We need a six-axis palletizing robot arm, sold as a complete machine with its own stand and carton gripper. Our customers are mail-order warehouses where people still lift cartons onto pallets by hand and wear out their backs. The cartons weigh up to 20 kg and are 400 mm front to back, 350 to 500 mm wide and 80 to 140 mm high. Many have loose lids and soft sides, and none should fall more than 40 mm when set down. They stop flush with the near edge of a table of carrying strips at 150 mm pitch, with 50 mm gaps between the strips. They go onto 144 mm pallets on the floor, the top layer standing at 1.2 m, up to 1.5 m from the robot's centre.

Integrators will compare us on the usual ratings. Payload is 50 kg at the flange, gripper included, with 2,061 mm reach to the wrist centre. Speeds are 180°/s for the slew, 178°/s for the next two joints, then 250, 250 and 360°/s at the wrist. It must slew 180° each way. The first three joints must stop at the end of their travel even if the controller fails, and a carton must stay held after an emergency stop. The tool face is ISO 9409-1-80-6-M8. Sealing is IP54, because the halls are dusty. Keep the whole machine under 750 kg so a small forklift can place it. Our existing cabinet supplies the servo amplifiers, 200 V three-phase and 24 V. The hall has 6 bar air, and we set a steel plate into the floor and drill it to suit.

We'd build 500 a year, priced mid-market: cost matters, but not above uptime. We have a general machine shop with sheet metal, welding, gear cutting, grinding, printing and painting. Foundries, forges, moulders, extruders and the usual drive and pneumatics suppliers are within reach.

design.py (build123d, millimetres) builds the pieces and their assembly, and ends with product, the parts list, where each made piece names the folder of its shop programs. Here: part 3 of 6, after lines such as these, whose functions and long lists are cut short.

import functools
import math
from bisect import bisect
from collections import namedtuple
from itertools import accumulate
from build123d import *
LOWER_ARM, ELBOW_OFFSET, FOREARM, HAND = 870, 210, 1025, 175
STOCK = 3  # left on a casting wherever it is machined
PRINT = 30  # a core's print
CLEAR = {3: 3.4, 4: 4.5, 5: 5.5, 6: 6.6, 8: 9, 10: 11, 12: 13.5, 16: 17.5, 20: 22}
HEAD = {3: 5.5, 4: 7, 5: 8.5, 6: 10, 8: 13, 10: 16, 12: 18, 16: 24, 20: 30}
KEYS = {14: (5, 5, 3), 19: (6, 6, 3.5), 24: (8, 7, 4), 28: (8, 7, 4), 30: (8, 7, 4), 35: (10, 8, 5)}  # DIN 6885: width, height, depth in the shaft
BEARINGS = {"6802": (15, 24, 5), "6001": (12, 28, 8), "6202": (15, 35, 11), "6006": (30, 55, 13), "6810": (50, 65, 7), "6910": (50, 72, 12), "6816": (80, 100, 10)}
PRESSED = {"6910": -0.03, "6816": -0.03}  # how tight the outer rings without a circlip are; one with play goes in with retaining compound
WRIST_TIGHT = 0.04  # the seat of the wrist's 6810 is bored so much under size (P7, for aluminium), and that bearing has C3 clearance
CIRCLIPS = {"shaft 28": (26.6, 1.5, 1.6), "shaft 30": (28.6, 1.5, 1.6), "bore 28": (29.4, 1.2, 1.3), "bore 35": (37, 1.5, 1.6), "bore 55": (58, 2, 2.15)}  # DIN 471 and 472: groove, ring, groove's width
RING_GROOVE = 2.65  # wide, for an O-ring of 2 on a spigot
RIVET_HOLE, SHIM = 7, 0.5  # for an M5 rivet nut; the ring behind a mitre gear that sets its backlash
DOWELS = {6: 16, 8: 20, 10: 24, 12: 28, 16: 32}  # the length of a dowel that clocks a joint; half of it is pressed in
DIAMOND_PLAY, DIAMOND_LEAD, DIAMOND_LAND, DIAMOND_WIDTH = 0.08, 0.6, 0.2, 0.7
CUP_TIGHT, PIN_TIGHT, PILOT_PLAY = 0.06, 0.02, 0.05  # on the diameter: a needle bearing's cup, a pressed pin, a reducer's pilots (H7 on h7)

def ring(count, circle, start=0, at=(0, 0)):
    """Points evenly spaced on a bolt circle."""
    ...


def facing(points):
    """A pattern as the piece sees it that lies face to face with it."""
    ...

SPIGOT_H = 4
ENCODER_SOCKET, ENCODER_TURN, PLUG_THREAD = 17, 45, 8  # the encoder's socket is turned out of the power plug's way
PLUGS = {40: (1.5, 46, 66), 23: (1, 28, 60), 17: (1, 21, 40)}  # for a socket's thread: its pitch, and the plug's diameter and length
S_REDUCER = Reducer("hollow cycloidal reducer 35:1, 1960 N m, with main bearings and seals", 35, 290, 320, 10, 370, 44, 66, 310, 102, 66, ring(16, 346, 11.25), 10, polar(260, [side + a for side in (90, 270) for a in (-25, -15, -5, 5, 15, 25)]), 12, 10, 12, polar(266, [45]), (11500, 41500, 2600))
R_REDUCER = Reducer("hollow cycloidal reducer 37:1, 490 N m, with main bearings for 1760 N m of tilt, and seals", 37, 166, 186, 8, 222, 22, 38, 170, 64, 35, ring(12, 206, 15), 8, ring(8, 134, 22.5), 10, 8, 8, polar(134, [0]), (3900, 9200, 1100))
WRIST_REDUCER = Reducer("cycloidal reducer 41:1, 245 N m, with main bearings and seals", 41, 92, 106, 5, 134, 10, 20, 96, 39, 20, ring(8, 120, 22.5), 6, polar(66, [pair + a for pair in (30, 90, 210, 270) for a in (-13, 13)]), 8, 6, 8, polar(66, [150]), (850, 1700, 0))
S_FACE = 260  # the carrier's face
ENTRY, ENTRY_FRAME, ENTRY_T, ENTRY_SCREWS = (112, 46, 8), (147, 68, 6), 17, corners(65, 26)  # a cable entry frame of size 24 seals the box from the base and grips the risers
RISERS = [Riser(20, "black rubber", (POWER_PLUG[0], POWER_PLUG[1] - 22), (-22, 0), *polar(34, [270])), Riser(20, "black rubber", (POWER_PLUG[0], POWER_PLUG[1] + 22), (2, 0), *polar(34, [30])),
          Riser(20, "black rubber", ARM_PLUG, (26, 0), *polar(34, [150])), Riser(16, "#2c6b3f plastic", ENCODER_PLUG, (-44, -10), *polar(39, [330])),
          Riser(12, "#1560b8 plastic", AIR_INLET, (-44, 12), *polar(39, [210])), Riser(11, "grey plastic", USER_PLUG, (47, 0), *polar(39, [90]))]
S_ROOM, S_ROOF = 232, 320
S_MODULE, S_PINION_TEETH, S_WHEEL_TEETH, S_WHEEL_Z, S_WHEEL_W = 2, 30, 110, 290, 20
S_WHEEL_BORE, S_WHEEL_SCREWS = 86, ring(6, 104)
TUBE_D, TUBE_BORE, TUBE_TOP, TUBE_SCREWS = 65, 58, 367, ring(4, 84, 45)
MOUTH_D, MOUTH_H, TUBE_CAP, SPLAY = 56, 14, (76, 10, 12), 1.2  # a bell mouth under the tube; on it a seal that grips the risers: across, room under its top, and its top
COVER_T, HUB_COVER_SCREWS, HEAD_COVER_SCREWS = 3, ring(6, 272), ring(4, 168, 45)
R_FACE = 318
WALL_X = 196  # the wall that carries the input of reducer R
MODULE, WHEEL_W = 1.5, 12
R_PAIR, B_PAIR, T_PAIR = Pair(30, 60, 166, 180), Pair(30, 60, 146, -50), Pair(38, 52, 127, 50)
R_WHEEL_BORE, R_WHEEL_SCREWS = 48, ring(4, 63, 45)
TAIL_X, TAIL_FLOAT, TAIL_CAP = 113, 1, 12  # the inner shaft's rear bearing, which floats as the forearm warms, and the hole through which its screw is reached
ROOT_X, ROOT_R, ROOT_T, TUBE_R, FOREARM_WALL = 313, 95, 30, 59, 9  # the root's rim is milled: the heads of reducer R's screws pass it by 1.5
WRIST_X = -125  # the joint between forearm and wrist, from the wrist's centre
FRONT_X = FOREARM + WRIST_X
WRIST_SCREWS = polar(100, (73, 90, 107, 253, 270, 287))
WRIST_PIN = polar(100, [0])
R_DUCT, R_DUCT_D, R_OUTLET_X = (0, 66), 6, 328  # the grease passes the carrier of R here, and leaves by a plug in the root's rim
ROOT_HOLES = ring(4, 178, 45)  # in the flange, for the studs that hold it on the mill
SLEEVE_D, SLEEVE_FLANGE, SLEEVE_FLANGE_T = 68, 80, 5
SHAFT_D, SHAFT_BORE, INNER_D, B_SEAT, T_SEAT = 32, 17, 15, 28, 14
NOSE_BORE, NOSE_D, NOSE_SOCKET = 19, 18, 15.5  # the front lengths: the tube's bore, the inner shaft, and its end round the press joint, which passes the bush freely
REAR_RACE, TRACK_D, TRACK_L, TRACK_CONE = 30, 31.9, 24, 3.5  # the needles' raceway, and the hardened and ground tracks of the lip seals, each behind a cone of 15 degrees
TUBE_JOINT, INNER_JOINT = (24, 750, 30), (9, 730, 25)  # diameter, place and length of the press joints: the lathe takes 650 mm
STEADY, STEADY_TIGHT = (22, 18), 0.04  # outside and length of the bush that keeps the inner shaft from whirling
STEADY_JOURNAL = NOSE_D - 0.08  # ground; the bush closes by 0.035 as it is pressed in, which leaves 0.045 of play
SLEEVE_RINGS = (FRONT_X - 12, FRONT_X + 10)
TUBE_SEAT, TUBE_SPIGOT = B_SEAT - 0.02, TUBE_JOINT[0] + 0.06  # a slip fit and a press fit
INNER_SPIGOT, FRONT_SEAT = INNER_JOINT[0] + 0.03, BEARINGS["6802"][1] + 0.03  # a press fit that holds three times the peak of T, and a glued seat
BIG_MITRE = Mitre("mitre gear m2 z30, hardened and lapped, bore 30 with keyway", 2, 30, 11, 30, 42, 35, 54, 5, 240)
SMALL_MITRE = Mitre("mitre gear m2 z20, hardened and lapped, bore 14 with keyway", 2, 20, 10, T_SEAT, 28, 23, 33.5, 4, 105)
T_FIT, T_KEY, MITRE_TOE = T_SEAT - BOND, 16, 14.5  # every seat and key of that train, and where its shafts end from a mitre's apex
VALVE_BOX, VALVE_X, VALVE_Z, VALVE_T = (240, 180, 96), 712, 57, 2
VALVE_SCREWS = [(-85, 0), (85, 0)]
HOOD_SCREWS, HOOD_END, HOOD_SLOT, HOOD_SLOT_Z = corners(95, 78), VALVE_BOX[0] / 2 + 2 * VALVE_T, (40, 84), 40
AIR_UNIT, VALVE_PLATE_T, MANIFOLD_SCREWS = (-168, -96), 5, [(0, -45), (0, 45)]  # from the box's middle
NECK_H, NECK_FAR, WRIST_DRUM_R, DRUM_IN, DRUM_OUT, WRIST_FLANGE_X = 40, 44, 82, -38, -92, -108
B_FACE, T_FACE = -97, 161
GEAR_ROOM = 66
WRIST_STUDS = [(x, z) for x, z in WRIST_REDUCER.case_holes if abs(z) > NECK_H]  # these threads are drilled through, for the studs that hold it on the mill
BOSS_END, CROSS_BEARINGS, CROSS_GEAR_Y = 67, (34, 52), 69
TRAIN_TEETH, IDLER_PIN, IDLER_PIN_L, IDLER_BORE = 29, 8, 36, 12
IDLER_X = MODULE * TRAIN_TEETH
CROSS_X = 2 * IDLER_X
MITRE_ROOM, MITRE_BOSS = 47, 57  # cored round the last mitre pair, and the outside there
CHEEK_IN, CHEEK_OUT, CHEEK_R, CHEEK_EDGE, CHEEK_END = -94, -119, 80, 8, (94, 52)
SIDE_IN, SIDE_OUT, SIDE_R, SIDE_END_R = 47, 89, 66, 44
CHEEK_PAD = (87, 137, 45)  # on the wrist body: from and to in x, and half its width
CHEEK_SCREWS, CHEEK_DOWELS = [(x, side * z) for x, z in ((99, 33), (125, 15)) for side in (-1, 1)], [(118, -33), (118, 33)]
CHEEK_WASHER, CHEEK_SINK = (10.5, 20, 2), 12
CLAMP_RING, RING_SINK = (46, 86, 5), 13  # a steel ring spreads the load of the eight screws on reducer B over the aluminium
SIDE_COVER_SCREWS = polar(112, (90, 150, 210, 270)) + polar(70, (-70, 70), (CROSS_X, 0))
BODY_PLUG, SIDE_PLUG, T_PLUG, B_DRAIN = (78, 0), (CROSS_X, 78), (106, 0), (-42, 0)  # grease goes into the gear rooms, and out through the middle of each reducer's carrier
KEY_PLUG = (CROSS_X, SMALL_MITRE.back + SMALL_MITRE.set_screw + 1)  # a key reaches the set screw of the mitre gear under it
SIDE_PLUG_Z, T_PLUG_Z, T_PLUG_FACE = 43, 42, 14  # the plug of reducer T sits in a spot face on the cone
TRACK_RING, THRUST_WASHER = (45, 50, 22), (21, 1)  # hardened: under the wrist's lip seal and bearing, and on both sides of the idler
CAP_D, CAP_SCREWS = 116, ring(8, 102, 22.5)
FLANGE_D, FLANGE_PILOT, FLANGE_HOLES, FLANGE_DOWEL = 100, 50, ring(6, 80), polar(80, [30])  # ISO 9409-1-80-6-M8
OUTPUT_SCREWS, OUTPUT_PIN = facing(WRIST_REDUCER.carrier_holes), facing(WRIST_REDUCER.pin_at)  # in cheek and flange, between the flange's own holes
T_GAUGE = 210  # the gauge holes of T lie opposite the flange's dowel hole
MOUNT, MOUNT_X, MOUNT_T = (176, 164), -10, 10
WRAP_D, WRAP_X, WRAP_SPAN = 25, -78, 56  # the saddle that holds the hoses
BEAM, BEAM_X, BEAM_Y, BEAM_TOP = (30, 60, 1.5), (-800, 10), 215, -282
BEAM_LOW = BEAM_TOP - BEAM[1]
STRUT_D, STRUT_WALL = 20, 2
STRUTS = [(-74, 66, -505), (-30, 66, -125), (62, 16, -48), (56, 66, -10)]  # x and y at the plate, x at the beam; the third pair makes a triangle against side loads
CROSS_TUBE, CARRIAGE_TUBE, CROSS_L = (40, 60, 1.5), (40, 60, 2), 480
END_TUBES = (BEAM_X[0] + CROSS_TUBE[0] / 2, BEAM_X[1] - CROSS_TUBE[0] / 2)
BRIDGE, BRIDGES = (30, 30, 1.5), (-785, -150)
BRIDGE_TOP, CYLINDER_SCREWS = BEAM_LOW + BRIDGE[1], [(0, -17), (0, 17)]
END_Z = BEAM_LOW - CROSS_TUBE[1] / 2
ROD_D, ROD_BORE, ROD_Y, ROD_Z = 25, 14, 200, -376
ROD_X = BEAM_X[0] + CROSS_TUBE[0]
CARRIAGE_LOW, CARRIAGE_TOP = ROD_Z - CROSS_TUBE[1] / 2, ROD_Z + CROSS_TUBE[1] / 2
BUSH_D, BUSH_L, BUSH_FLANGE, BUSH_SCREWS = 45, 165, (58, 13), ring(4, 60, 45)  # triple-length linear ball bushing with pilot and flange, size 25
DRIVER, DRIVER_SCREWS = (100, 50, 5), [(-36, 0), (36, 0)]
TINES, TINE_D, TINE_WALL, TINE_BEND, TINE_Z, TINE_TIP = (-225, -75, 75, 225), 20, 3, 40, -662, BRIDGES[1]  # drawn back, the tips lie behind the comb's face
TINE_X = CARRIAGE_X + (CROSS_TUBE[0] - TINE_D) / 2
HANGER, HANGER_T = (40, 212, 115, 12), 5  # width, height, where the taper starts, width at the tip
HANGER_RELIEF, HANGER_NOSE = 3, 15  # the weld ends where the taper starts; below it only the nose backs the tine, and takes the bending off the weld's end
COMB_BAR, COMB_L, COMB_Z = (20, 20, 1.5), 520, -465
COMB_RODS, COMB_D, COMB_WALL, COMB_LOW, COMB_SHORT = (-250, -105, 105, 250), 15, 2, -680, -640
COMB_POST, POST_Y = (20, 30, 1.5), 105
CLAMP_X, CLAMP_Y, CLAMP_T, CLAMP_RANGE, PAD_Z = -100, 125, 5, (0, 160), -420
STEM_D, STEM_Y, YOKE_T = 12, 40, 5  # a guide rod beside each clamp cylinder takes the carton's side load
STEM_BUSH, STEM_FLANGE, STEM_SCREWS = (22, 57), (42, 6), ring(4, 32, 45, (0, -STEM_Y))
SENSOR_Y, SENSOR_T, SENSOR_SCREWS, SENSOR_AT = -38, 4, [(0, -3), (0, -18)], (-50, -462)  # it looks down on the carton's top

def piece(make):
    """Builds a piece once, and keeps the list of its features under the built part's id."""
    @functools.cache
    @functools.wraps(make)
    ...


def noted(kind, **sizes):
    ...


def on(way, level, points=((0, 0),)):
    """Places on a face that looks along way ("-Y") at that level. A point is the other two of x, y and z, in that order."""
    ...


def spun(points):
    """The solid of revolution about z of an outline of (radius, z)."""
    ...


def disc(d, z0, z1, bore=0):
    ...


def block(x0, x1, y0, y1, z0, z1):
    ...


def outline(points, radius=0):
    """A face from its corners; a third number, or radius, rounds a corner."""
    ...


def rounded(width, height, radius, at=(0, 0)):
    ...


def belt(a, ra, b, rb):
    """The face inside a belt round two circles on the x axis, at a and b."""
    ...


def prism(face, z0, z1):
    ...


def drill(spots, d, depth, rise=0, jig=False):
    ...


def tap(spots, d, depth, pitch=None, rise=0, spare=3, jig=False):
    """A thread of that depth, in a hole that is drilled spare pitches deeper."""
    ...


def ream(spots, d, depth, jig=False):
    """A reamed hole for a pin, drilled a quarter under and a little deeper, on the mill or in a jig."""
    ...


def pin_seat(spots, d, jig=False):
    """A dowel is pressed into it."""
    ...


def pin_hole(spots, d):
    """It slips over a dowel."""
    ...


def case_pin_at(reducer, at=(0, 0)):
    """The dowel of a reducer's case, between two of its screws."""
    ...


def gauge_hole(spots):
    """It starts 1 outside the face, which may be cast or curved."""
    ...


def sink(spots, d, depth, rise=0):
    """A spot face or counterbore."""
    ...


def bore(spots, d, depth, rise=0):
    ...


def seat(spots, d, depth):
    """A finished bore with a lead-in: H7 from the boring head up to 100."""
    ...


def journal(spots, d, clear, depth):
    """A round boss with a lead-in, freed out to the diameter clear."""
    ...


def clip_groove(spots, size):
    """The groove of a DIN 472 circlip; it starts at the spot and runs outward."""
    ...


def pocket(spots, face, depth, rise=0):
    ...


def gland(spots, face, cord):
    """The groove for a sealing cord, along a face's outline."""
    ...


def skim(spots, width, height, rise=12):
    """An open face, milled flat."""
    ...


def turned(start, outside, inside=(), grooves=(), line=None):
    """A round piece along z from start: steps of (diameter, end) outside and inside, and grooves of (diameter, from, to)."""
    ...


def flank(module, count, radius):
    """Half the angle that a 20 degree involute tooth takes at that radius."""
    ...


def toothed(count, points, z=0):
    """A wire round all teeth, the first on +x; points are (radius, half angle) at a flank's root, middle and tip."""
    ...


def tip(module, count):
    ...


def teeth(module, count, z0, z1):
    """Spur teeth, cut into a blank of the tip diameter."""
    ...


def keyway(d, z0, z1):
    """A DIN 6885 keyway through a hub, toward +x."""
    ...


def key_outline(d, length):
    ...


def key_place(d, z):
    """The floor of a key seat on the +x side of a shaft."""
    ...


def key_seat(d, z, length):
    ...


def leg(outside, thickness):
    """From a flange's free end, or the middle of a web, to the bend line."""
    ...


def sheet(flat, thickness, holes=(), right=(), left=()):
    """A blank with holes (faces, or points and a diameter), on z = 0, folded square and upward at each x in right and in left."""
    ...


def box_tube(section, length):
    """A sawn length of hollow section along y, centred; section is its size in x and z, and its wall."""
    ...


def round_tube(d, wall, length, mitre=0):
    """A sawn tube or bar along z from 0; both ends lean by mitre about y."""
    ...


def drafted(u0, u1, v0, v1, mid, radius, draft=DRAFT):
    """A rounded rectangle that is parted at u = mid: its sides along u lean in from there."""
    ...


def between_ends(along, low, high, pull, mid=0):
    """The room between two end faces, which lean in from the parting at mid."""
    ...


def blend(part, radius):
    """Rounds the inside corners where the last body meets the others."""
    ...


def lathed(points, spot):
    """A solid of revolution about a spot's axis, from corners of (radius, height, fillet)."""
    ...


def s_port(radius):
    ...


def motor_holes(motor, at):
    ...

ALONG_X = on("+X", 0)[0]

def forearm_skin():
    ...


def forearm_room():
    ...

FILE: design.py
@piece
def make_forearm():
    with BuildPart() as part:
        add(forearm_skin())
        add(forearm_room(), mode=Mode.SUBTRACT)
        skim(on("-X", ROOT_X), 2 * ROOT_R + 6, 2 * ROOT_R + 6)
        seat(on("-X", ROOT_X), R_REDUCER.carrier, R_FACE - ROOT_X)
        journal(on("-X", ROOT_X), 2 * ROOT_R, 2 * ROOT_R + 10, ROOT_T)
        seat(on("-X", R_FACE), 47, 7)  # lip seal
        tap(on("-X", R_FACE, R_REDUCER.carrier_holes), R_REDUCER.carrier_screw, 21)
        pin_seat(on("-X", R_FACE, R_REDUCER.pin_at), R_REDUCER.carrier_pin)
        drill(on("-X", ROOT_X, ROOT_HOLES), CLEAR[6], ROOT_T + 6)
        drill(on("-X", R_FACE, [R_DUCT]), R_DUCT_D, R_OUTLET_X - R_FACE)
        tap(on("+Z", ROOT_R, [(R_OUTLET_X, 0)]), 10, 10, 1, 1, ROOT_R - R_DUCT[1] - 7)
        skim(on("+X", FRONT_X), 2 * TUBE_R + 6, 2 * TUBE_R + 6)
        bore(on("+X", FRONT_X), SLEEVE_FLANGE + 1, SLEEVE_FLANGE_T)
        seat(on("+X", FRONT_X - SLEEVE_FLANGE_T), SLEEVE_D, 26)
        tap(on("+X", FRONT_X, WRIST_SCREWS), 8, 18)
        pin_seat(on("+X", FRONT_X, WRIST_PIN), 8)
        tap(on("+Z", VALVE_Z, [(VALVE_X + x, y) for x, y in VALVE_SCREWS]), 6, 11)
        gauge_hole(on("+Y", ROOT_R, [(ROOT_X + 10, 0)]))
    return part.part


NOSE_BEARING = FOREARM - BIG_MITRE.end - SHIM - BEARINGS["6006"][2]
NOSE_SEAL = NOSE_BEARING - 16
STEADY_X = sum(TUBE_JOINT[1:]) + 6
SHAFT_END = FOREARM - SMALL_MITRE.end - SHIM
FRONT_BEARING = SHAFT_END - BEARINGS["6802"][2]  # it locates the inner shaft, next to its gear
SHAFT_KEYS = [(B_SEAT, B_PAIR.x + 8, 14), (BIG_MITRE.bore, FOREARM - BIG_MITRE.end + 7, 14)]
MITRE_KEY = MITRE_TOE + 2 + T_KEY / 2
INNER_KEYS = [(T_SEAT, T_PAIR.x + 3, T_KEY), (T_SEAT, FOREARM - MITRE_KEY, T_KEY)]
CROSS_HUB = CROSS_BEARINGS[1] + BEARINGS["6202"][2]  # a wrist gear's hub bears on the inner ring here
CROSS_KEYS = [(T_SEAT, MITRE_KEY, T_KEY), (T_SEAT, CROSS_HUB + T_KEY / 2, T_KEY)]


@piece
def make_nose_sleeve():
    """z is the forearm's x."""
    groove, _, wide = CIRCLIPS["bore 55"]
    _, outside, width = BEARINGS["6006"]
    clip = NOSE_BEARING + width
    with BuildPart() as part:
        turned(FRONT_X - 18, [(SLEEVE_D - PILOT_PLAY, FRONT_X - SLEEVE_FLANGE_T), (SLEEVE_FLANGE, FRONT_X), (SLEEVE_D - PILOT_PLAY, FRONT_X + 20), (GEAR_ROOM - 1, clip + 5)],
               [(42, NOSE_SEAL), (47, NOSE_BEARING), (outside, clip + 5)], [(groove, clip, clip + wide), *[(SLEEVE_D - 3, x - RING_GROOVE / 2, x + RING_GROOVE / 2) for x in SLEEVE_RINGS]])
    return part.part


@piece
def make_tube_shaft():
    """Drives axis B; z is the forearm's x."""
    groove, _, wide = CIRCLIPS["shaft 28"]
    _, start, length = TUBE_JOINT
    with BuildPart() as part:
        turned(B_PAIR.x - 4, [(TUBE_SEAT, B_PAIR.x + WHEEL_W + 4), (REAR_RACE, R_PAIR.x + 14), (REAR_RACE, R_PAIR.x + 14 + TRACK_CONE, TRACK_D), (TRACK_D, R_FACE + TRACK_L / 2), (SHAFT_D, start), (TUBE_SPIGOT, start + length)], [(SHAFT_BORE, start + length)], [(groove, B_PAIR.x - wide, B_PAIR.x)])
        key_seat(*SHAFT_KEYS[0])
    return part.part


@piece
def make_tube_nose():
    """A circlip is the bearing's shoulder, so that the lip seal meets only a cone on its way in."""
    d, start, length = TUBE_JOINT
    groove, _, wide = CIRCLIPS["shaft 30"]
    cone = NOSE_BEARING - 4
    with BuildPart() as part:
        turned(start, [(SHAFT_D, cone - TRACK_L), (TRACK_D, cone - TRACK_CONE), (TRACK_D, cone, BIG_MITRE.bore), (BIG_MITRE.bore, SHAFT_END)],
               [(d, STEADY_X), (STEADY[0], STEADY_X + STEADY[1]), (NOSE_BORE, FRONT_BEARING), (FRONT_SEAT, SHAFT_END)], [(groove, NOSE_BEARING - wide, NOSE_BEARING)])
        key_seat(*SHAFT_KEYS[1])
    return part.part


@piece
def make_inner_shaft():
    """Drives axis T; z is the forearm's x."""
    _, start, length = INNER_JOINT
    with BuildPart() as part:
        turned(TAIL_X + 0.5, [(BEARINGS["6001"][0], TAIL_X + BEARINGS["6001"][2]), (T_FIT, T_PAIR.x + WHEEL_W), (INNER_D, start), (INNER_SPIGOT, start + length)])
        tap(on("-Z", TAIL_X + 0.5), 5, 8)
        key_seat(*INNER_KEYS[0])
    return part.part


@piece
def make_inner_nose():
    d, start, length = INNER_JOINT
    with BuildPart() as part:
        turned(start, [(NOSE_SOCKET, STEADY_X - 6), (NOSE_SOCKET, STEADY_X - 2, STEADY_JOURNAL), (STEADY_JOURNAL, STEADY_X + STEADY[1] + 2), (NOSE_D, FRONT_BEARING), (BEARINGS["6802"][0], SHAFT_END), (T_FIT, FOREARM - MITRE_TOE)])
        ream(on("-Z", start), d, length + 1)
        key_seat(*INNER_KEYS[1])
    return part.part


@piece
def make_valve_plate():
    """Carries the valve box, and on its ear the air unit."""
    half, (x, y) = VALVE_BOX[0] / 2, AIR_UNIT
    flat = outline([(half, 28), (-half, 28), (-half, -22), (x - 26, y + 34), (x - 26, y - 26), (x + 40, y - 26), (-half + 50, -28), (half, -28)], 8)
    with BuildPart() as part:
        sheet(flat, VALVE_PLATE_T, [(VALVE_SCREWS, CLEAR[6]), ([AIR_UNIT], 30.5)])
    return part.part


@piece
def make_valve_tray():
    """x runs across the forearm; each side wall ends in a lip for the hood."""
    length, width, height = VALVE_BOX
    wall = leg(width / 2, VALVE_T)
    lip = wall + 2 * leg((height - VALVE_T) / 2, VALVE_T)
    turn = lambda points: [(y, -x) for x, y in points]
    with BuildPart() as part:
        sheet(rounded(2 * (lip + leg(22, VALVE_T)), length, 3), VALVE_T, [(turn(VALVE_SCREWS), CLEAR[6]), (turn(MANIFOLD_SCREWS), CLEAR[4])], right=[wall, lip], left=[-wall, -lip])
        drill(on("+Z", height - VALVE_T, turn(HOOD_SCREWS)), 5.4, VALVE_T + 1)  # for M4 clinch nuts
    return part.part


@piece
def make_valve_hood():
    """Lies on its back; hoses and cables pass through a slot in each end."""
    _, width, height = VALVE_BOX
    line = leg(HOOD_END, VALVE_T)
    end = line + leg(height - VALVE_T - 1, VALVE_T)
    with BuildPart() as part:
        sheet(rounded(2 * end, width, 3), VALVE_T, [(HOOD_SCREWS, CLEAR[4]), *[rounded(*HOOD_SLOT, 16, (side * (end - HOOD_SLOT_Z + VALVE_T + 1), 0)) for side in (-1, 1)]], right=[line], left=[-line])
    return part.part


# ================================================================ wrist
@functools.cache
def wrist_housing_skin():
    with BuildPart() as part:
        add(prism(drafted(-NECK_H, NECK_H, DRUM_IN - 6, NECK_FAR, 0, 16), WRIST_FLANGE_X - 8, 0).moved(Plane((0, 0, 0), (0, 0, -1), (1, 0, 0)).location))
        add(lathed([(0, DRUM_OUT - 8), (WRIST_DRUM_R, DRUM_OUT - 8), (WRIST_DRUM_R, DRUM_IN - 4, 12), (NECK_H + 0.5, DRUM_IN + 2, 0), (NECK_H + 0.5, NECK_FAR - 4, 8), (28, NECK_FAR + 1), (28, BOSS_END + 2), (0, BOSS_END + 4)], on("+Y", 0)[0]))
        add(lathed([(0, WRIST_X - 5), (TUBE_R, WRIST_X - 2), (TUBE_R, WRIST_FLANGE_X, 3), (30, WRIST_FLANGE_X + 10), (0, WRIST_FLANGE_X + 10)], ALONG_X))
        blend(part, 6)
        add(between_ends((0, 1, 0), DRUM_OUT - 5, 200, (0, 0, 1)), mode=Mode.INTERSECT)
    return part.part


def wrist_housing_room():
    flange = B_FACE + WRIST_REDUCER.seat_z - STOCK
    side = lathed([(0, DRUM_OUT - PRINT - 3), (66, DRUM_OUT - PRINT), (66, flange, 3), (45, flange), (45, B_FACE + WRIST_REDUCER.length - 2, 3), (30, B_FACE + WRIST_REDUCER.length - 2), (30, 29, 3), (13, 29), (13, BOSS_END + PRINT), (0, BOSS_END + PRINT + 2)], on("+Y", 0)[0])
    return side.fuse(lathed([(0, WRIST_X - PRINT - 2), (29, WRIST_X - PRINT), (29, 0), (0, 0)], ALONG_X))


def cross_bores(at):
    """The seat of a cross shaft's two bearings, from the far side."""
    _, outside, width = BEARINGS["6202"]
    seat(on("+Y", BOSS_END, at), outside, BOSS_END - CROSS_BEARINGS[0])
    bore(on("+Y", CROSS_BEARINGS[0], at), outside - 2, 8)
    clip_groove(on("+Y", CROSS_BEARINGS[1] + width, at), outside)


@piece
def make_wrist_housing():
    flange, floor = B_FACE + WRIST_REDUCER.seat_z, B_FACE + WRIST_REDUCER.length + 1
    with BuildPart() as part:
        add(wrist_housing_skin())
        add(wrist_housing_room(), mode=Mode.SUBTRACT)
        skim(on("-Y", DRUM_OUT), 2 * WRIST_DRUM_R + 6, 2 * WRIST_DRUM_R + 6)
        bore(on("-Y", DRUM_OUT), WRIST_REDUCER.flange + 4, flange - DRUM_OUT)
        seat(on("-Y", flange), WRIST_REDUCER.pilot, floor - flange)
        bore(on("-Y", floor), GEAR_ROOM, 32 - floor)
        tap(on("-Y", flange, WRIST_REDUCER.case_holes), WRIST_REDUCER.case_screw, 13)
        drill(on("-Y", flange, WRIST_STUDS), 5, DRUM_IN + 2 - flange, jig=True)
        pin_seat(on("-Y", flange, case_pin_at(WRIST_REDUCER)), WRIST_REDUCER.case_pin)
        skim(on("-X", WRIST_X), 2 * TUBE_R + 6, 2 * TUBE_R + 6)
        seat(on("-X", WRIST_X), SLEEVE_D, 22)
        bore(on("-X", WRIST_X + 22), GEAR_ROOM, -WRIST_X - 38)
        drill(on("-X", WRIST_X, WRIST_SCREWS), CLEAR[8], 22)
        pin_hole(on("-X", WRIST_X, WRIST_PIN), 8)
        skim(on("+Y", BOSS_END), 64, 64)
        journal(on("+Y", BOSS_END), TRACK_RING[0] - 0.03, 96, BOSS_END - NECK_FAR - 1)
        cross_bores([(0, 0)])
        for side, level in (("+Z", NECK_H + 0.2), ("-Z", -NECK_H - 0.2)):  # seats of the screws' heads
            pocket(on(side, level, [(WRIST_X + 22, 0)]), rounded(24, 60, 7), 0, 20)
        tap(on("+X", NECK_H) + on("-Z", -NECK_H, [B_DRAIN]), 10, NECK_H - GEAR_ROOM / 2 + 3, 1, 1)
        gauge_hole(on("+Z", WRIST_DRUM_R, [(0, flange + 9)]))
    return part.part


@functools.cache
def wrist_body_skin():
    end, (pad_from, pad_to, pad_z) = T_FACE - WRIST_REDUCER.seat_z + 5, CHEEK_PAD
    along_x = Plane((0, 0, 0), (0, 0, -1), (1, 0, 0)).location
    with BuildPart() as part:
        add(prism(belt(0, SIDE_R, CROSS_X, SIDE_END_R), -SIDE_OUT - 10, -SIDE_IN + 10).moved(Plane.XZ.location) & prism(drafted(-80, 80, SIDE_IN, SIDE_OUT + 4, 0, 0), -100, 200).moved(along_x))
        add(lathed([(0, -26), (MITRE_BOSS / 2, -22, 10), (MITRE_BOSS / 2, SIDE_IN + 4), (0, SIDE_IN + 4)], on("+Y", 0, [(CROSS_X, 0)])[0]))
        add(lathed([(0, CROSS_X - 4), (20, CROSS_X), (45, 100, 10), (47, 109, 6), (68, 125, 6), (68, end + 2), (0, end + 2)], ALONG_X) & between_ends((1, 0, 0), 0, end, (0, 0, 1)))
        add(prism(drafted(-pad_z, pad_z, pad_from, pad_to, 0, 8), CHEEK_IN - 5, 0).moved(Plane((0, 0, 0), (0, 0, 1), (0, 1, 0)).location) & between_ends((0, 1, 0), CHEEK_IN - 4, -16, (0, 0, 1)))
        add(prism(drafted(-34, 34, 96, 132, 0, 10), 20, SIDE_OUT - 8).moved(Plane((0, 0, 0), (0, 0, 1), (0, 1, 0)).location))
    return part.part


def wrist_body_room():
    floor, r = T_FACE - WRIST_REDUCER.length, MITRE_ROOM / 2
    axial = lathed([(0, CROSS_X + 2), (r - 2, CROSS_X + 3), (r - 2, floor + 1), (45, floor + 3, 3), (45, T_FACE + PRINT), (0, T_FACE + PRINT + 4)], ALONG_X)
    return axial.fuse(lathed([(0, -12), (r, -11, 4), (r, 25, 3), (13, 26), (13, BOSS_END + 3), (22, BOSS_END + 4), (22, SIDE_OUT + PRINT), (0, SIDE_OUT + PRINT + 2)], on("+Y", 0, [(CROSS_X, 0)])[0]))


COVER_GLAND = belt(0, 44, CROSS_X, 29.5)

@piece
def make_wrist_body():
    flange, floor = T_FACE - WRIST_REDUCER.seat_z, T_FACE - WRIST_REDUCER.length - 1
    (_, outside, width), (pad_from, pad_to, pad_z) = BEARINGS["6810"], CHEEK_PAD
    with BuildPart() as part:
        add(wrist_body_skin())
        add(wrist_body_room(), mode=Mode.SUBTRACT)
        skim(on("+Y", SIDE_OUT, [(30, 0)]), 210, 2 * SIDE_R + 6)
        pocket(on("+Y", SIDE_OUT), belt(0, 38, CROSS_X, 26), SIDE_OUT - BOSS_END)
        seat(on("+Y", BOSS_END), outside - WRIST_TIGHT, width + 3)
        seat(on("+Y", BOSS_END - width - 3), 62, 7)  # lip seal
        bore(on("+Y", BOSS_END - width - 10), 54, 6)
        cross_bores([(CROSS_X, 0)])
        bore(on("+Y", CROSS_BEARINGS[0] - 8, [(CROSS_X, 0)]), 33, 3)
        ream(on("+Y", BOSS_END, [(IDLER_X, 0)]), IDLER_PIN - PIN_TIGHT, IDLER_PIN_L - SIDE_OUT + BOSS_END + 0.2)
        tap(on("+Y", SIDE_OUT, SIDE_COVER_SCREWS), 4, 10)
        gland(on("+Y", SIDE_OUT), COVER_GLAND, 2)
        tap(on("-X", -SIDE_R, [BODY_PLUG]), 10, 30, 1, 1)
        tap(on("+Z", SIDE_PLUG_Z, [SIDE_PLUG]), 10, 20, 1, 5, 1)
        sink(on("-Z", -T_PLUG_Z, [T_PLUG]), T_PLUG_FACE, 0, 12)
        tap(on("-Z", -T_PLUG_Z, [T_PLUG]), 10, 21, 1, spare=2, jig=True)
        tap(on("+Z", MITRE_BOSS / 2, [KEY_PLUG]), 10, 15, 1, 2, 2)
        skim(on("+X", flange), 142, 142)
        seat(on("+X", flange), WRIST_REDUCER.pilot, flange - floor)
        bore(on("+X", floor), MITRE_ROOM - 1, floor - CROSS_X)
        tap(on("+X", flange, WRIST_REDUCER.case_holes), WRIST_REDUCER.case_screw, 12)
        pin_seat(on("+X", flange, case_pin_at(WRIST_REDUCER)), WRIST_REDUCER.case_pin)
        gauge_hole([Rot(T_GAUGE - 180, 0, 0) * on("-Z", -68, [(flange - 7, 0)])[0]])
        skim(on("-Y", CHEEK_IN, [((pad_from + pad_to) / 2, 0)]), pad_to - pad_from + 8, 2 * pad_z + 6)
        tap(on("-Y", CHEEK_IN, CHEEK_SCREWS), 10, 28)
        pin_seat(on("-Y", CHEEK_IN, CHEEK_DOWELS), 10)
    return part.part


def cheek_outline():
    return belt(0, CHEEK_R, *CHEEK_END)


@piece
def make_wrist_cheek():
    """Joins the wrist body to the carrier of reducer B; z = 0 is its inner face."""
    thick = CHEEK_IN - CHEEK_OUT
    with BuildPart() as part:
        extrude(cheek_outline(), thick, (0, 0, 1))
        fillet(part.edges().group_by(Axis.Z)[-1], CHEEK_EDGE)
        bore(on("+Z", thick), CLAMP_RING[1] + 1, RING_SINK)
        drill(on("+Z", thick - RING_SINK, OUTPUT_SCREWS), CLEAR[8], thick - RING_SINK + 1)
        drill(on("+Z", thick - RING_SINK), 14, thick - RING_SINK + 1)  # over the reducer's grease plug
        drill(on("+Z", thick, CHEEK_SCREWS), CLEAR[10], thick + 1)
        sink(on("+Z", thick, CHEEK_SCREWS), CHEEK_WASHER[1] + 1, CHEEK_SINK)
        tap(on("+Z", thick, CAP_SCREWS), 4, 9)
        seat(on("-Z", 0), WRIST_REDUCER.carrier, CHEEK_IN - B_FACE)
        pin_hole(on("-Z", 0, CHEEK_DOWELS), 10)
        ream(on("-Z", CHEEK_IN - B_FACE, OUTPUT_PIN), WRIST_REDUCER.carrier_pin - PIN_TIGHT, thick - RING_SINK)
        gauge_hole(on("+Y", CHEEK_R, [(0, 5)]))
    return part.part


@piece
def make_clamp_ring():
    bore_d, outside, thick = CLAMP_RING
    with BuildPart() as part:
        turned(0, [(outside, thick)], [(bore_d, thick)])
        drill(on("+Z", thick, OUTPUT_SCREWS), CLEAR[8], thick + 1)
        drill(on("-Z", 0, OUTPUT_PIN), CLEAR[8], 1, jig=True)  # it clears the end of the carrier's pin and shuts it in
    return part.part


@piece
def make_wrist_cap():
    with BuildPart() as part:
        turned(0, (), line=[(CAP_D / 2, 0), (CAP_D / 2, 2), (CAP_D / 2 - 1, 3), (40, 3), (33, 9)])
        drill(on("+Z", 3, CAP_SCREWS), CLEAR[4], 4)
    return part.part


@piece
def make_gear_cover():
    with BuildPart() as part:
        sheet(belt(0, SIDE_R - 1, CROSS_X, SIDE_END_R - 1), COVER_T, [(SIDE_COVER_SCREWS, CLEAR[4])])
    return part.part


@piece
def make_cross_shaft():
    """z runs from the apex of its mitre gear."""
    inside, _, width = BEARINGS["6202"]
    end = CROSS_GEAR_Y + WHEEL_W - 0.5
    with BuildPart() as part:
        turned(MITRE_TOE, [(T_FIT, CROSS_BEARINGS[0]), (inside, CROSS_BEARINGS[0] + width), (19, CROSS_BEARINGS[1]), (inside, CROSS_HUB - 0.5), (T_FIT, end)])
        tap(on("+Z", end), 4, 10)
        for key in CROSS_KEYS:
            key_seat(*key)
    return part.part


@piece
def make_bearing_spacer():
    """Between the outer rings of a cross shaft's bearings."""
    _, outside, width = BEARINGS["6202"]
    length = CROSS_BEARINGS[1] - CROSS_BEARINGS[0] - width
    with BuildPart() as part:
        turned(0, [(outside - 0.1, length)], [(outside - 6, length)])
    return part.part


@piece
def make_wrist_gear():
    hub = CROSS_HUB - CROSS_GEAR_Y
    with BuildPart() as part:
        turned(hub, [(24, 0), (tip(MODULE, TRAIN_TEETH), WHEEL_W)], [(T_SEAT, WHEEL_W)])
        keyway(T_SEAT, hub, WHEEL_W)
        teeth(MODULE, TRAIN_TEETH, 0, WHEEL_W)
    return part.part


@piece
def make_idler():
    """Its hubs run between two thrust washers."""
    free = THRUST_WASHER[1] + 0.1
    end = SIDE_OUT - CROSS_GEAR_Y - free
    with BuildPart() as part:
        turned(BOSS_END - CROSS_GEAR_Y + free, [(18, 0), (tip(MODULE, TRAIN_TEETH), WHEEL_W), (18, end)], [(IDLER_BORE, end)])
        teeth(MODULE, TRAIN_TEETH, 0, WHEEL_W)
    return part.part


@piece
def make_tool_flange():
    """z = 0 is the face that a tool bolts to, after ISO 9409-1-80-6-M8."""
    thick = HAND - T_FACE
    with BuildPart() as part:
        turned(-thick - 3, [(FLANGE_D, 0)], [(WRIST_REDUCER.carrier, -thick), (30, -6), (FLANGE_PILOT, 0)])
        holes = on("+Z", 0, OUTPUT_SCREWS)
        drill(holes, CLEAR[8], thick + 1)
        sink(holes, 13.5, 8.5)
        tap(on("+Z", 0, FLANGE_HOLES), 8, thick + 3)
        ream(on("+Z", 0, FLANGE_DOWEL), 8, thick + 1)
        pin_seat(on("-Z", -thick, OUTPUT_PIN), WRIST_REDUCER.carrier_pin, jig=True)
        gauge_hole([Rot(0, 0, T_GAUGE) * on("+X", FLANGE_D / 2, [(0, -thick / 2)])[0]])
    return part.part


# ================================================================ gripper
@piece
def make_mount_plate():
    with BuildPart() as part:
        sheet(rounded(*MOUNT, 10, (MOUNT_X, 0)), MOUNT_T, [(FLANGE_HOLES, CLEAR[8])])
        ream(on("+Z", MOUNT_T), 20, MOUNT_T + 1)
        ream(on("+Z", MOUNT_T, FLANGE_DOWEL), 8 - PIN_TIGHT, MOUNT_T + 1)
        tap(on("+Z", MOUNT_T, [(WRAP_X, side * WRAP_SPAN / 2) for side in (-1, 1)]), 6, MOUNT_T + 2)
    return part.part


@piece
def make_pilot():
    """Centres the gripper in the flange's 50 H7 pilot; the grease plug of reducer T comes out through it."""
    with BuildPart() as part:
        turned(1 - MOUNT_T, [(20.04, 0), (FLANGE_PILOT - 0.03, 5)], [(12, 5)])
    return part.part


def strut_line(k, side=1):
    """A strut's foot on the beam, and the way from there to the plate."""
    x, y, foot_x = STRUTS[k]
    foot = Vector(foot_x, side * BEAM_Y, BEAM_TOP)
    return foot, Vector(x, side * y, -MOUNT_T) - foot


def strut_places(k):
    ways = [(foot, way.normalized()) for foot, way in (strut_line(k, side) for side in (-1, 1))]
    return [Plane(foot, way * way.Z - Vector(0, 0, 1), way).location for foot, way in ways]


def strut(k):
    way = strut_line(k)[1]
    with BuildPart() as part:
        round_tube(STRUT_D, STRUT_WALL, way.length, way.get_angle(Vector(0, 0, 1)))
    return part.part


@piece
def make_long_strut():
    return strut(0)


@piece
def make_rear_strut():
    return strut(1)


@piece
def make_middle_strut():
    return strut(2)


@piece
def make_front_strut():
    return strut(3)


@piece
def make_beam():
    with BuildPart() as part:
        box_tube(BEAM, BEAM_X[1] - BEAM_X[0])
    return part.part


ROD_HOLES = [(side * ROD_Y, ROD_Z - END_Z) for side in (-1, 1)]


@piece
def make_rear_tube():
    width, _, wall = CROSS_TUBE
    with BuildPart() as part:
        box_tube(CROSS_TUBE, CROSS_L)
        drill(on("+X", width / 2, ROD_HOLES), CLEAR[16], wall + 1)
        drill(on("-X", -width / 2, ROD_HOLES), 25, wall + 1)
    return part.part


@piece
def make_front_tube():
    width, height, wall = CROSS_TUBE
    with BuildPart() as part:
        box_tube(CROSS_TUBE, CROSS_L)
        ream(on("+X", width / 2, ROD_HOLES), ROD_D, width + 1)
        drill(on("-Z", -height / 2, SENSOR_SCREWS), RIVET_HOLE, wall + 1)
    return part.part


@piece
def make_bridge():
    with BuildPart() as part:
        box_tube(BRIDGE, 2 * BEAM_Y - BEAM[0])
        drill(on("+Z", BRIDGE[1] / 2, CYLINDER_SCREWS), RIVET_HOLE, BRIDGE[2] + 1)
    return part.part


@piece
def make_guide_rod():
    with BuildPart() as part:
        round_tube(ROD_D, (ROD_D - ROD_BORE) / 2, BEAM_X[1] - ROD_X)
        tap(on("-Z", 0), 16, 22)
    return part.part


@piece
def make_carriage():
    width, _, wall = CARRIAGE_TUBE
    with BuildPart() as part:
        box_tube(CARRIAGE_TUBE, CROSS_L)
        seat(on("+X", width / 2, [(side * ROD_Y, 0) for side in (-1, 1)]), BUSH_D, width + 0.5)
        drill(on("+X", width / 2, [(side * ROD_Y + y, z) for side in (-1, 1) for y, z in BUSH_SCREWS]), RIVET_HOLE, wall + 1)
    return part.part


@piece
def make_driver_plate():
    with BuildPart() as part:
        sheet(rounded(*DRIVER[:2], 6), DRIVER[2], [(DRIVER_SCREWS, CLEAR[6])])
    return part.part


@piece
def make_hanger():
    width, height, taper, end = HANGER
    with BuildPart() as part:
        relief = [(0, HANGER_NOSE - height, 0), (-HANGER_RELIEF, HANGER_NOSE - height + 8, 12), (-HANGER_RELIEF, -taper - 8, 12), (0, -taper, 0)]
        sheet(outline([(0, 0, 0), (-width, 0, 0), (-width, -taper, 40), (-end, -height, 4), (0, -height, 0), *relief]), HANGER_T)
    return part.part


@piece
def make_tine():
    drop, reach = CARRIAGE_LOW - TINE_Z, TINE_TIP - TINE_X
    with BuildPart() as part:
        with BuildLine(Plane.XZ):
            FilletPolyline((0, 0), (0, -drop), (reach, -drop), radius=TINE_BEND)
        with BuildSketch():
            Circle(TINE_D / 2)
            Circle(TINE_D / 2 - TINE_WALL, mode=Mode.SUBTRACT)
        sweep()
    return part.part


@piece
def make_comb_post():
    with BuildPart() as part:
        box_tube(COMB_POST, BEAM_LOW - COMB_Z - COMB_BAR[1] / 2)
    return part.part


@piece
def make_comb_bar():
    with BuildPart() as part:
        box_tube(COMB_BAR, COMB_L)
    return part.part


def comb_rod(low):
    with BuildPart() as part:
        round_tube(COMB_D, COMB_WALL, COMB_Z - COMB_BAR[1] / 2 - low)
    return part.part


@piece
def make_comb_rod():
    return comb_rod(COMB_LOW)


@piece
def make_short_comb_rod():
    return comb_rod(COMB_SHORT)


@piece
def make_clamp_shelf():
    """The cylinder stands at the origin; one of the two shelves is turned over."""
    rear, inner = BRIDGES[1] - CLAMP_X - 6, -STEM_Y - 22
    with BuildPart() as part:
        sheet(outline([(rear, inner, 3), (22, inner, 12), (22, 22, 12), (rear, 22, 3)]), CLAMP_T, [([(0, 0)], 22.5), ([(0, -STEM_Y)], STEM_BUSH[0] + 0.3)])
        tap(on("+Z", CLAMP_T, STEM_SCREWS), 4, CLAMP_T + 2)
    return part.part


@piece
def make_clamp_yoke():
    with BuildPart() as part:
        sheet(belt(0, 10, STEM_Y, 8), YOKE_T, [([(0, 0)], CLEAR[8]), ([(STEM_Y, 0)], CLEAR[6])])
    return part.part


@piece
def make_clamp_guide():
    """At the end of the stroke it is flush with its bush."""
    with BuildPart() as part:
        round_tube(STEM_D, 0, BRIDGE_TOP + CLAMP_T + STEM_FLANGE[1] - PAD_Z - YOKE_T + CLAMP_RANGE[1])
        tap(on("-Z", 0), 6, 14)
    return part.part


SENSOR_HOLES = [(SENSOR_AT[0] + x, SENSOR_AT[1]) for x in (-12.7, 12.7)]


@piece
def make_sensor_bracket():
    """Lies under the front tube; x runs outward, y to the rear, and the plate hangs along z."""
    line, top = leg(-SENSOR_Y, SENSOR_T), END_Z - CROSS_TUBE[1] / 2
    end = line + leg(76, SENSOR_T)
    with BuildPart() as part:
        sheet(outline([(-5, -16, 4), (end, -16, 4), (end, 60, 4), (-5, 60, 4)]), SENSOR_T, [([(-y, -x) for x, y in SENSOR_SCREWS], CLEAR[5])], right=[line])
        tap(on("+X", -SENSOR_Y, [(END_TUBES[1] - x, top - z) for x, z in SENSOR_HOLES]), 3, SENSOR_T + 1.5)
    return part.part


# ================================================================ bought units: their outsides and mountings
def hexagon(flats):
    return outline(ring(6, flats / math.cos(math.pi / 6)))


def octagon(motor):
    a, b = motor.body / 2, motor.circle / math.sqrt(2) - HEAD[motor.screw] * 0.8 - motor.body / 2
    return outline([(a, b), (b, a), (-b, a), (-a, b), (-a, -b), (-b, -a), (b, -a), (a, -b)], 4)


def socket_places(motor):
    """The mouths of the keyed sockets: power looks to the rear, the encoder's to the side."""
    power = on("-Z", -motor.stator - 8, [(motor.body / 2 + 4 + PLUGS[motor.socket][1] / 2, 0)])[0]
    return power, Rot(0, 0, ENCODER_TURN) * on("+X", motor.body * 0.36 + 12, [(0, -motor.stator - motor.brake - motor.encoder / 2)])[0]


def socket(place, d, length):
    threaded(True, d, PLUGS[d][0], 0, -PLUG_THREAD - 1, place)
    return disc(d, -length, 0).moved(place)


@piece
def make_motor_plug(d):
    """z = 0 is the socket's mouth; the coupling nut reaches over its thread."""
    pitch, across, length = PLUGS[d]
    threaded(False, d, pitch, -PLUG_THREAD, 0)
    return spun([(0, 0), (d / 2, 0), (d / 2, -PLUG_THREAD), (across / 2, -PLUG_THREAD), (across / 2, 14), (across / 2 - 2, 16), (across / 2 - 2, length - 20), (across / 2 - 4, length - PLUG_THREAD), (0, length - PLUG_THREAD)])


@piece
def make_stator(motor):
    groove = motor.spigot + 4
    with BuildPart() as part:
        add(prism(rounded(motor.flange, motor.flange, motor.flange / 12), -motor.plate, 0))
        add([prism(octagon(motor), -motor.stator, -motor.plate), disc(motor.spigot, 0, SPIGOT_H)])
        ribs = [block(motor.body / 2 - 2, motor.body, y - 1.5, y + 1.5, 50 - motor.stator, -motor.plate - 12) for y in (k * motor.body / 11 for k in range(-2, 3))]
        add([rib.rotate(Axis.Z, turn) for rib in ribs for turn in range(0, 360, 90)], mode=Mode.SUBTRACT)
        add([prism(rounded(motor.socket + 4, 30, 4), -2, motor.socket / 2 + 6).moved(on("+X", motor.body / 2, [(0, 26 - motor.stator)])[0]), socket(socket_places(motor)[0], motor.socket, 51)])
        add([disc(motor.body * 0.6 + 1, -motor.stator, -motor.plate - 6), disc(motor.shaft + 5.08, -motor.stator, SPIGOT_H)], mode=Mode.SUBTRACT)
        add(disc(groove + 2.8 * motor.cord, -0.75 * motor.cord, 0, groove), mode=Mode.SUBTRACT)
        add([disc(CLEAR[motor.screw], -motor.plate, 0).moved(s) for s in on("+Z", 0, motor_holes(motor, (0, 0)))], mode=Mode.SUBTRACT)
    return part.part


@piece
def make_rotor(motor):
    with BuildPart() as part:
        turned(-motor.stator - motor.brake - 15, [(20, 0.1 - motor.stator), (motor.body * 0.6, -motor.plate - 6.1), (motor.shaft + 5, SPIGOT_H + 1), (motor.shaft, motor.reach)])
        add(make_key(motor.shaft, motor.reach - 14).moved(key_place(motor.shaft, motor.reach / 2 + 3)))
        tap(on("+Z", motor.reach), motor.end_screw, 2.8 * motor.end_screw)
    return part.part


@piece
def make_brake(motor):
    with BuildPart() as part:
        add(prism(octagon(motor), -motor.stator - motor.brake, -motor.stator))
        chamfer(part.edges().group_by(Axis.Z)[0], 3)
        add(disc(20.08, -motor.stator - motor.brake, -motor.stator), mode=Mode.SUBTRACT)
    return part.part


@piece
def make_encoder(motor):
    top = -motor.stator - motor.brake
    with BuildPart() as part:
        add(lathed([(0, top - 16), (11, top - 16), (11, top), (motor.body * 0.36, top), (motor.body * 0.36, top - motor.encoder, 6), (0, top - motor.encoder)], Location()))
        add(socket(socket_places(motor)[1], ENCODER_SOCKET, 16))
    return part.part


def carrier_line(reducer, gap):
    r, rear, rib = reducer.carrier / 2 + gap, min(reducer.carrier, reducer.pilot - 14) / 2 + gap, (reducer.nose_z + 2 - gap, reducer.seat_z - 3 + gap)
    return [(r, rib[0]), (r + 4, rib[0]), (r + 4, rib[1]), (rear, rib[1]), (rear, reducer.length)]


@piece
def make_case(reducer):
    r, seat_z = (reducer.pilot - PILOT_PLAY) / 2, reducer.seat_z
    with BuildPart() as part:
        add(spun([(reducer.carrier / 2 + 0.04, reducer.nose_z), *carrier_line(reducer, 0.04), (r - 1, reducer.length), (r, reducer.length - 1), (r, seat_z + 9.5), (r - 2, seat_z + 9.5), (r - 2, seat_z + 6), (r, seat_z + 6), (r, seat_z),
                  (reducer.flange / 2, seat_z), (reducer.flange / 2, reducer.flange_z), (reducer.nose / 2, reducer.flange_z), (reducer.nose / 2, reducer.nose_z)]))
        add([disc(CLEAR[reducer.case_screw], reducer.flange_z, seat_z).moved(s) for s in on("+Z", 0, reducer.case_holes)], mode=Mode.SUBTRACT)
        pin_hole(on("+Z", seat_z, case_pin_at(reducer)), reducer.case_pin)
        if reducer == S_REDUCER:
            tap([on("-Z", S_FACE)[0].inverse() * s_port(reducer.pilot / 2)], 10, 8, 1, spare=1)
    return part.part


S_INPUT_D, S_INPUT_DEPTH, R_INPUT_D, R_INPUT_DEPTH = 90, 48, 48, 24


@piece
def make_carrier(reducer):
    r, end, pilot = reducer.bore / 2, reducer.length, (reducer.carrier - PILOT_PLAY) / 2
    inside = {S_REDUCER.name: [(r, end), (r, S_INPUT_DEPTH + 0.1), (S_INPUT_D / 2 + 0.04, S_INPUT_DEPTH + 0.1), (S_INPUT_D / 2 + 0.04, 0)],
              R_REDUCER.name: [(R_INPUT_D / 2 + 0.04, end), (R_INPUT_D / 2 + 0.04, R_INPUT_DEPTH - 0.1), (r, R_INPUT_DEPTH - 0.1), (r, 0)],
              WRIST_REDUCER.name: [(r + 0.04, end), (r + 0.04, 30.05), (r + 3.1, 30.05), (r + 3.1, 23.95), (r + 0.04, 23.95), (r + 0.04, 11), (0, 11), (0, 0)]}.get(reducer.name, [(r + 0.04, end), (r + 0.04, 12), (8, 12), (8, 0)])
    with BuildPart() as part:
        add(spun([(reducer.carrier / 2 - 1, 0), (pilot, 1), (pilot, reducer.nose_z), (reducer.carrier / 2, reducer.nose_z), *carrier_line(reducer, 0), *inside]))
        add(disc(face_ring(reducer) + 7, 0, 1.9, face_ring(reducer)), mode=Mode.SUBTRACT)
        pin_hole(on("-Z", 0, reducer.pin_at), reducer.carrier_pin)
        if reducer == R_REDUCER:
            drill(on("+Z", end, reducer.carrier_holes), CLEAR[reducer.carrier_screw], end + 1)
            sink(on("+Z", end, reducer.carrier_holes), 17, 11)
            drill(on("+Z", end, facing([R_DUCT])), R_DUCT_D, end + 1)
        else:
            tap(on("-Z", 0, reducer.carrier_holes), reducer.carrier_screw, 2 * reducer.carrier_screw + 2)
        if reducer == S_REDUCER:
            tap(on("+Z", end, TUBE_SCREWS), 5, 13)
        if reducer == WRIST_REDUCER:
            tap(on("-Z", 0), 10, 12, 1)
    return part.part


def face_ring(reducer):
    """The bore of the O-ring in a carrier's face. The screws of R come out of the grease, so its ring lies outside them."""
    return {S_REDUCER: 236, R_REDUCER: 150}.get(reducer) or round(2 * math.hypot(*reducer.carrier_holes[0]) - 2 * reducer.carrier_screw - 8)


@piece
def make_input_s():
    """The hollow input gear of reducer S; z = 0 is the centre gear's underside."""
    inside, _, width = BEARINGS["6816"]
    with BuildPart() as part:
        turned(S_FACE - S_INPUT_DEPTH - S_WHEEL_Z, [(S_INPUT_D, -16), (120, 0), (S_WHEEL_BORE, S_ROOF - S_WHEEL_Z), (inside, S_ROOF - S_WHEEL_Z + width)], [(TUBE_D + 5, S_ROOF - S_WHEEL_Z + width)])
        tap(on("+Z", 0, S_WHEEL_SCREWS), 6, 18)
    return part.part


@piece
def make_input_gear(motor, reducer, gap):
    """The input gear of a main reducer, on its motor's shaft; gap is from the motor's flange to the carrier's face."""
    with BuildPart() as part:
        turned(SPIGOT_H + 1, [(reducer.bore, gap - 20)], [(motor.shaft, motor.reach + 1), (CLEAR[motor.end_screw], motor.reach + 2 * motor.end_screw), (HEAD[motor.end_screw] + 2, gap - 20)])
        keyway(motor.shaft, SPIGOT_H + 1, motor.reach + 1)
    return part.part


@piece
def make_input_r():
    """The hollow input gear of reducer R; z is the forearm's x."""
    inside, _, width = BEARINGS["6910"]
    start, flange, end = R_PAIR.x, R_PAIR.x + WHEEL_W, R_FACE - R_INPUT_DEPTH
    with BuildPart() as part:
        turned(start, [(R_WHEEL_BORE, flange), (76, flange + 10), (56, WALL_X), (inside, WALL_X + width), (R_INPUT_D, end)], [(37, start + 12), (R_REDUCER.bore, end)])
        tap(on("-Z", flange, R_WHEEL_SCREWS), 5, 12)
    return part.part


@piece
def make_wrist_input(mitre, apex):
    """The input shaft of a wrist reducer; apex is from the carrier's face to its mitre gear's apex."""
    d, end, hub = WRIST_REDUCER.bore, WRIST_REDUCER.length + 0.5, apex - mitre.end
    top, fit = (hub + 24, mitre.bore) if mitre == BIG_MITRE else (apex - MITRE_TOE, T_FIT)
    with BuildPart() as part:
        turned(12, [(d, 24), (d + 6, 30), (d, end), (mitre.bore + 6, hub), (fit, top)])
        add(make_key(mitre.bore, top - hub - 3).moved(key_place(mitre.bore, (hub + top) / 2)))
    return part.part


def set_screw_place(mitre):
    return on("+Y", mitre.hub / 2, [(0, mitre.back + mitre.set_screw + 1)])[0]


@piece
def make_mitre(mitre):
    """A straight mitre gear; the origin is the apex of its pitch cone."""
    pitch, root2, m = mitre.module * mitre.teeth / 2, math.sqrt(2), mitre.module
    cone = pitch * root2
    heel = lambda rise: (pitch + rise / root2, pitch - rise / root2)  # radius and height on the back cone
    toe = lambda rise: tuple(v * (1 - mitre.face / cone) for v in heel(rise))
    rises = (-1.25 * m, 0, 1.05 * m)
    profile = lambda z: toothed(mitre.teeth, [(heel(rise)[0] * z / heel(rise)[1], root2 * flank(m, mitre.teeth * root2, cone + rise) - 0.03 / pitch) for rise in rises], z)
    blank = spun([(mitre.bore / 2, toe(-1.6 * m)[1]), toe(-1.6 * m), toe(m), heel(m), heel(-1.6 * m), (heel(-1.6 * m)[0] - 0.5, mitre.back), (mitre.bore / 2, mitre.back)])
    with BuildPart() as part:
        add(Solid.make_loft([profile(toe(m)[1] - 1), profile(mitre.back + 1)], ruled=True) & blank)
        add(disc(mitre.hub, mitre.back, mitre.end, mitre.bore))
        keyway(mitre.bore, 0, mitre.end)
        tap([set_screw_place(mitre)], mitre.set_screw, (mitre.hub - mitre.bore) / 2 + 1)
    return part.part


@functools.cache
def make_race(code, outer):
    """One ring of a ball bearing, standing on z = 0; the outer one takes in balls and shields."""
    bore_d, outside, width = BEARINGS[code]
    r, lip, rim = (bore_d + 0.32 * (outside - bore_d)) / 2, (outside - 0.42 * (outside - bore_d)) / 2, (outside + PRESSED.get(code, 0)) / 2
    line = [(lip, 0), (lip, 0.3), (r + 0.04, 0.3), (r + 0.04, width - 0.3), (lip, width - 0.3), (lip, width), (rim, width), (rim, 0)]
    return spun(line) if outer else disc(2 * r, 0, width, bore_d)


@functools.cache
def make_ring(bore_d, outside, width):
    """A needle bearing's cup, a washer, a spacer or an end cap."""
    return disc(outside, 0, width, bore_d)


def make_track_ring():
    """Its outer end is chamfered for the lip seal."""
    bore_d, outside, width = TRACK_RING
    return spun([(bore_d / 2, 0), (outside / 2, 0), (outside / 2, width - 3), (outside / 2 - 1.5, width), (bore_d / 2, width)])


@functools.cache
def make_lip_seal(bore_d, outside, width):
    r, R = bore_d / 2, outside / 2
    return spun([(R, 0), (R, width), (R - 1.5, width), (R - 1.5, 1.5), (r + 2, 1.5), (r + 2, width - 2), (r * 0.98, width - 2), (r * 0.98, width - 3), (r + 0.5, 0)])


@functools.cache
def make_o_ring(bore_d, cord):
    return Solid.make_torus((bore_d + cord) / 2, cord / 2)


@functools.cache
def make_circlip(size):
    groove, thick, _ = CIRCLIPS[size]
    inside, outside = (groove, groove + 6.4) if "shaft" in size else (groove * 0.84, groove)
    return disc(outside, 0, thick, inside).cut(block(0, outside, -2, 2, -1, thick + 1))


@functools.cache
def make_key(d, length):
    return prism(key_outline(d, length), 0, KEYS[d][1])


@functools.cache
def make_screw(standard, d, length):
    """ISO 4762 cap screw, ISO 7380 button screw or ISO 4026 set screw."""
    r, shank = HEAD[d] / 2, [(0, -length), (d / 2 - 0.5, -length), (d / 2, 0.5 - length), (d / 2, 0)]
    head, top, key = {"ISO4762": ([(r, 0), (r, 0.9 * d), (r - 0.1 * d, d)], d, 0.8 * d), "ISO7380": ([(0.875 * d + 0.1, 0), (0.875 * d + 0.1, 0.1 * d), (0.7 * d, 0.36 * d), (0.4 * d, 0.55 * d)], 0.55 * d, 0.62 * d), "ISO4026": ([], 0, 0.5 * d)}[standard]
    return spun(shank + head + [(0, top)]).cut(prism(hexagon(key), top - (0.55 if standard == "ISO4762" else 0.4) * d, top))


@functools.cache
def make_dowel(d, length):
    return spun([(0, 0), (0.4 * d, 0), (d / 2, 0.1 * d), (d / 2, length - 0.1 * d), (0.4 * d, length), (0, length)])


@functools.cache
def make_diamond_pin(d):
    """The round shank points to -z. The head bears on two lands at plus and minus y, and is relieved along x."""
    half, r, land, tip_x = DOWELS[d] / 2, (d - DIAMOND_PLAY) / 2, DIAMOND_LAND * d / 2, DIAMOND_WIDTH * d / 2
    edge = math.sqrt(r * r - land * land)
    with BuildPart() as part:
        add(spun([(0, 0), (r, 0), (r, half - DIAMOND_LEAD), (r - DIAMOND_LEAD, half), (0, half)]))
        add(prism(outline([(tip_x, 0), (land, edge), (0, d), (-land, edge), (-tip_x, 0), (-land, -edge), (0, -d), (land, -edge)]), 0, half), mode=Mode.INTERSECT)
        add(spun([(0, -half), (d / 2 - DIAMOND_LEAD, -half), (d / 2, DIAMOND_LEAD - half), (d / 2, 0), (0, 0)]))
    return part.part


def threaded(male, d, pitch, z0, z1, place=Location()):
    noted("thread", male=male, d=d, pitch=pitch, ends=[(place * Pos(0, 0, z)).position for z in (z0, z1)])


def make_entry_frame():
    holes = [(r.d, *facing([r.hole])) for r in RISERS] + [(CLEAR[5], at) for at in ENTRY_SCREWS]
    return prism(rounded(*ENTRY_FRAME), 0, ENTRY_T).cut(*[disc(d, 0, ENTRY_T).moved(Pos(*at, 0)) for d, at in holes])


def make_bell_mouth():
    """z points down from the cable tube's flange."""
    body = lathed([(MOUTH_D / 2, 0), (50, 0), (50, MOUTH_H, 2), (MOUTH_D / 2, MOUTH_H, 8)], Location())
    return body.cut(*[disc(d, z, MOUTH_H).moved(Pos(*at, 0)) for at in TUBE_SCREWS for d, z in ((CLEAR[5], 0), (10, MOUTH_H - 6))])
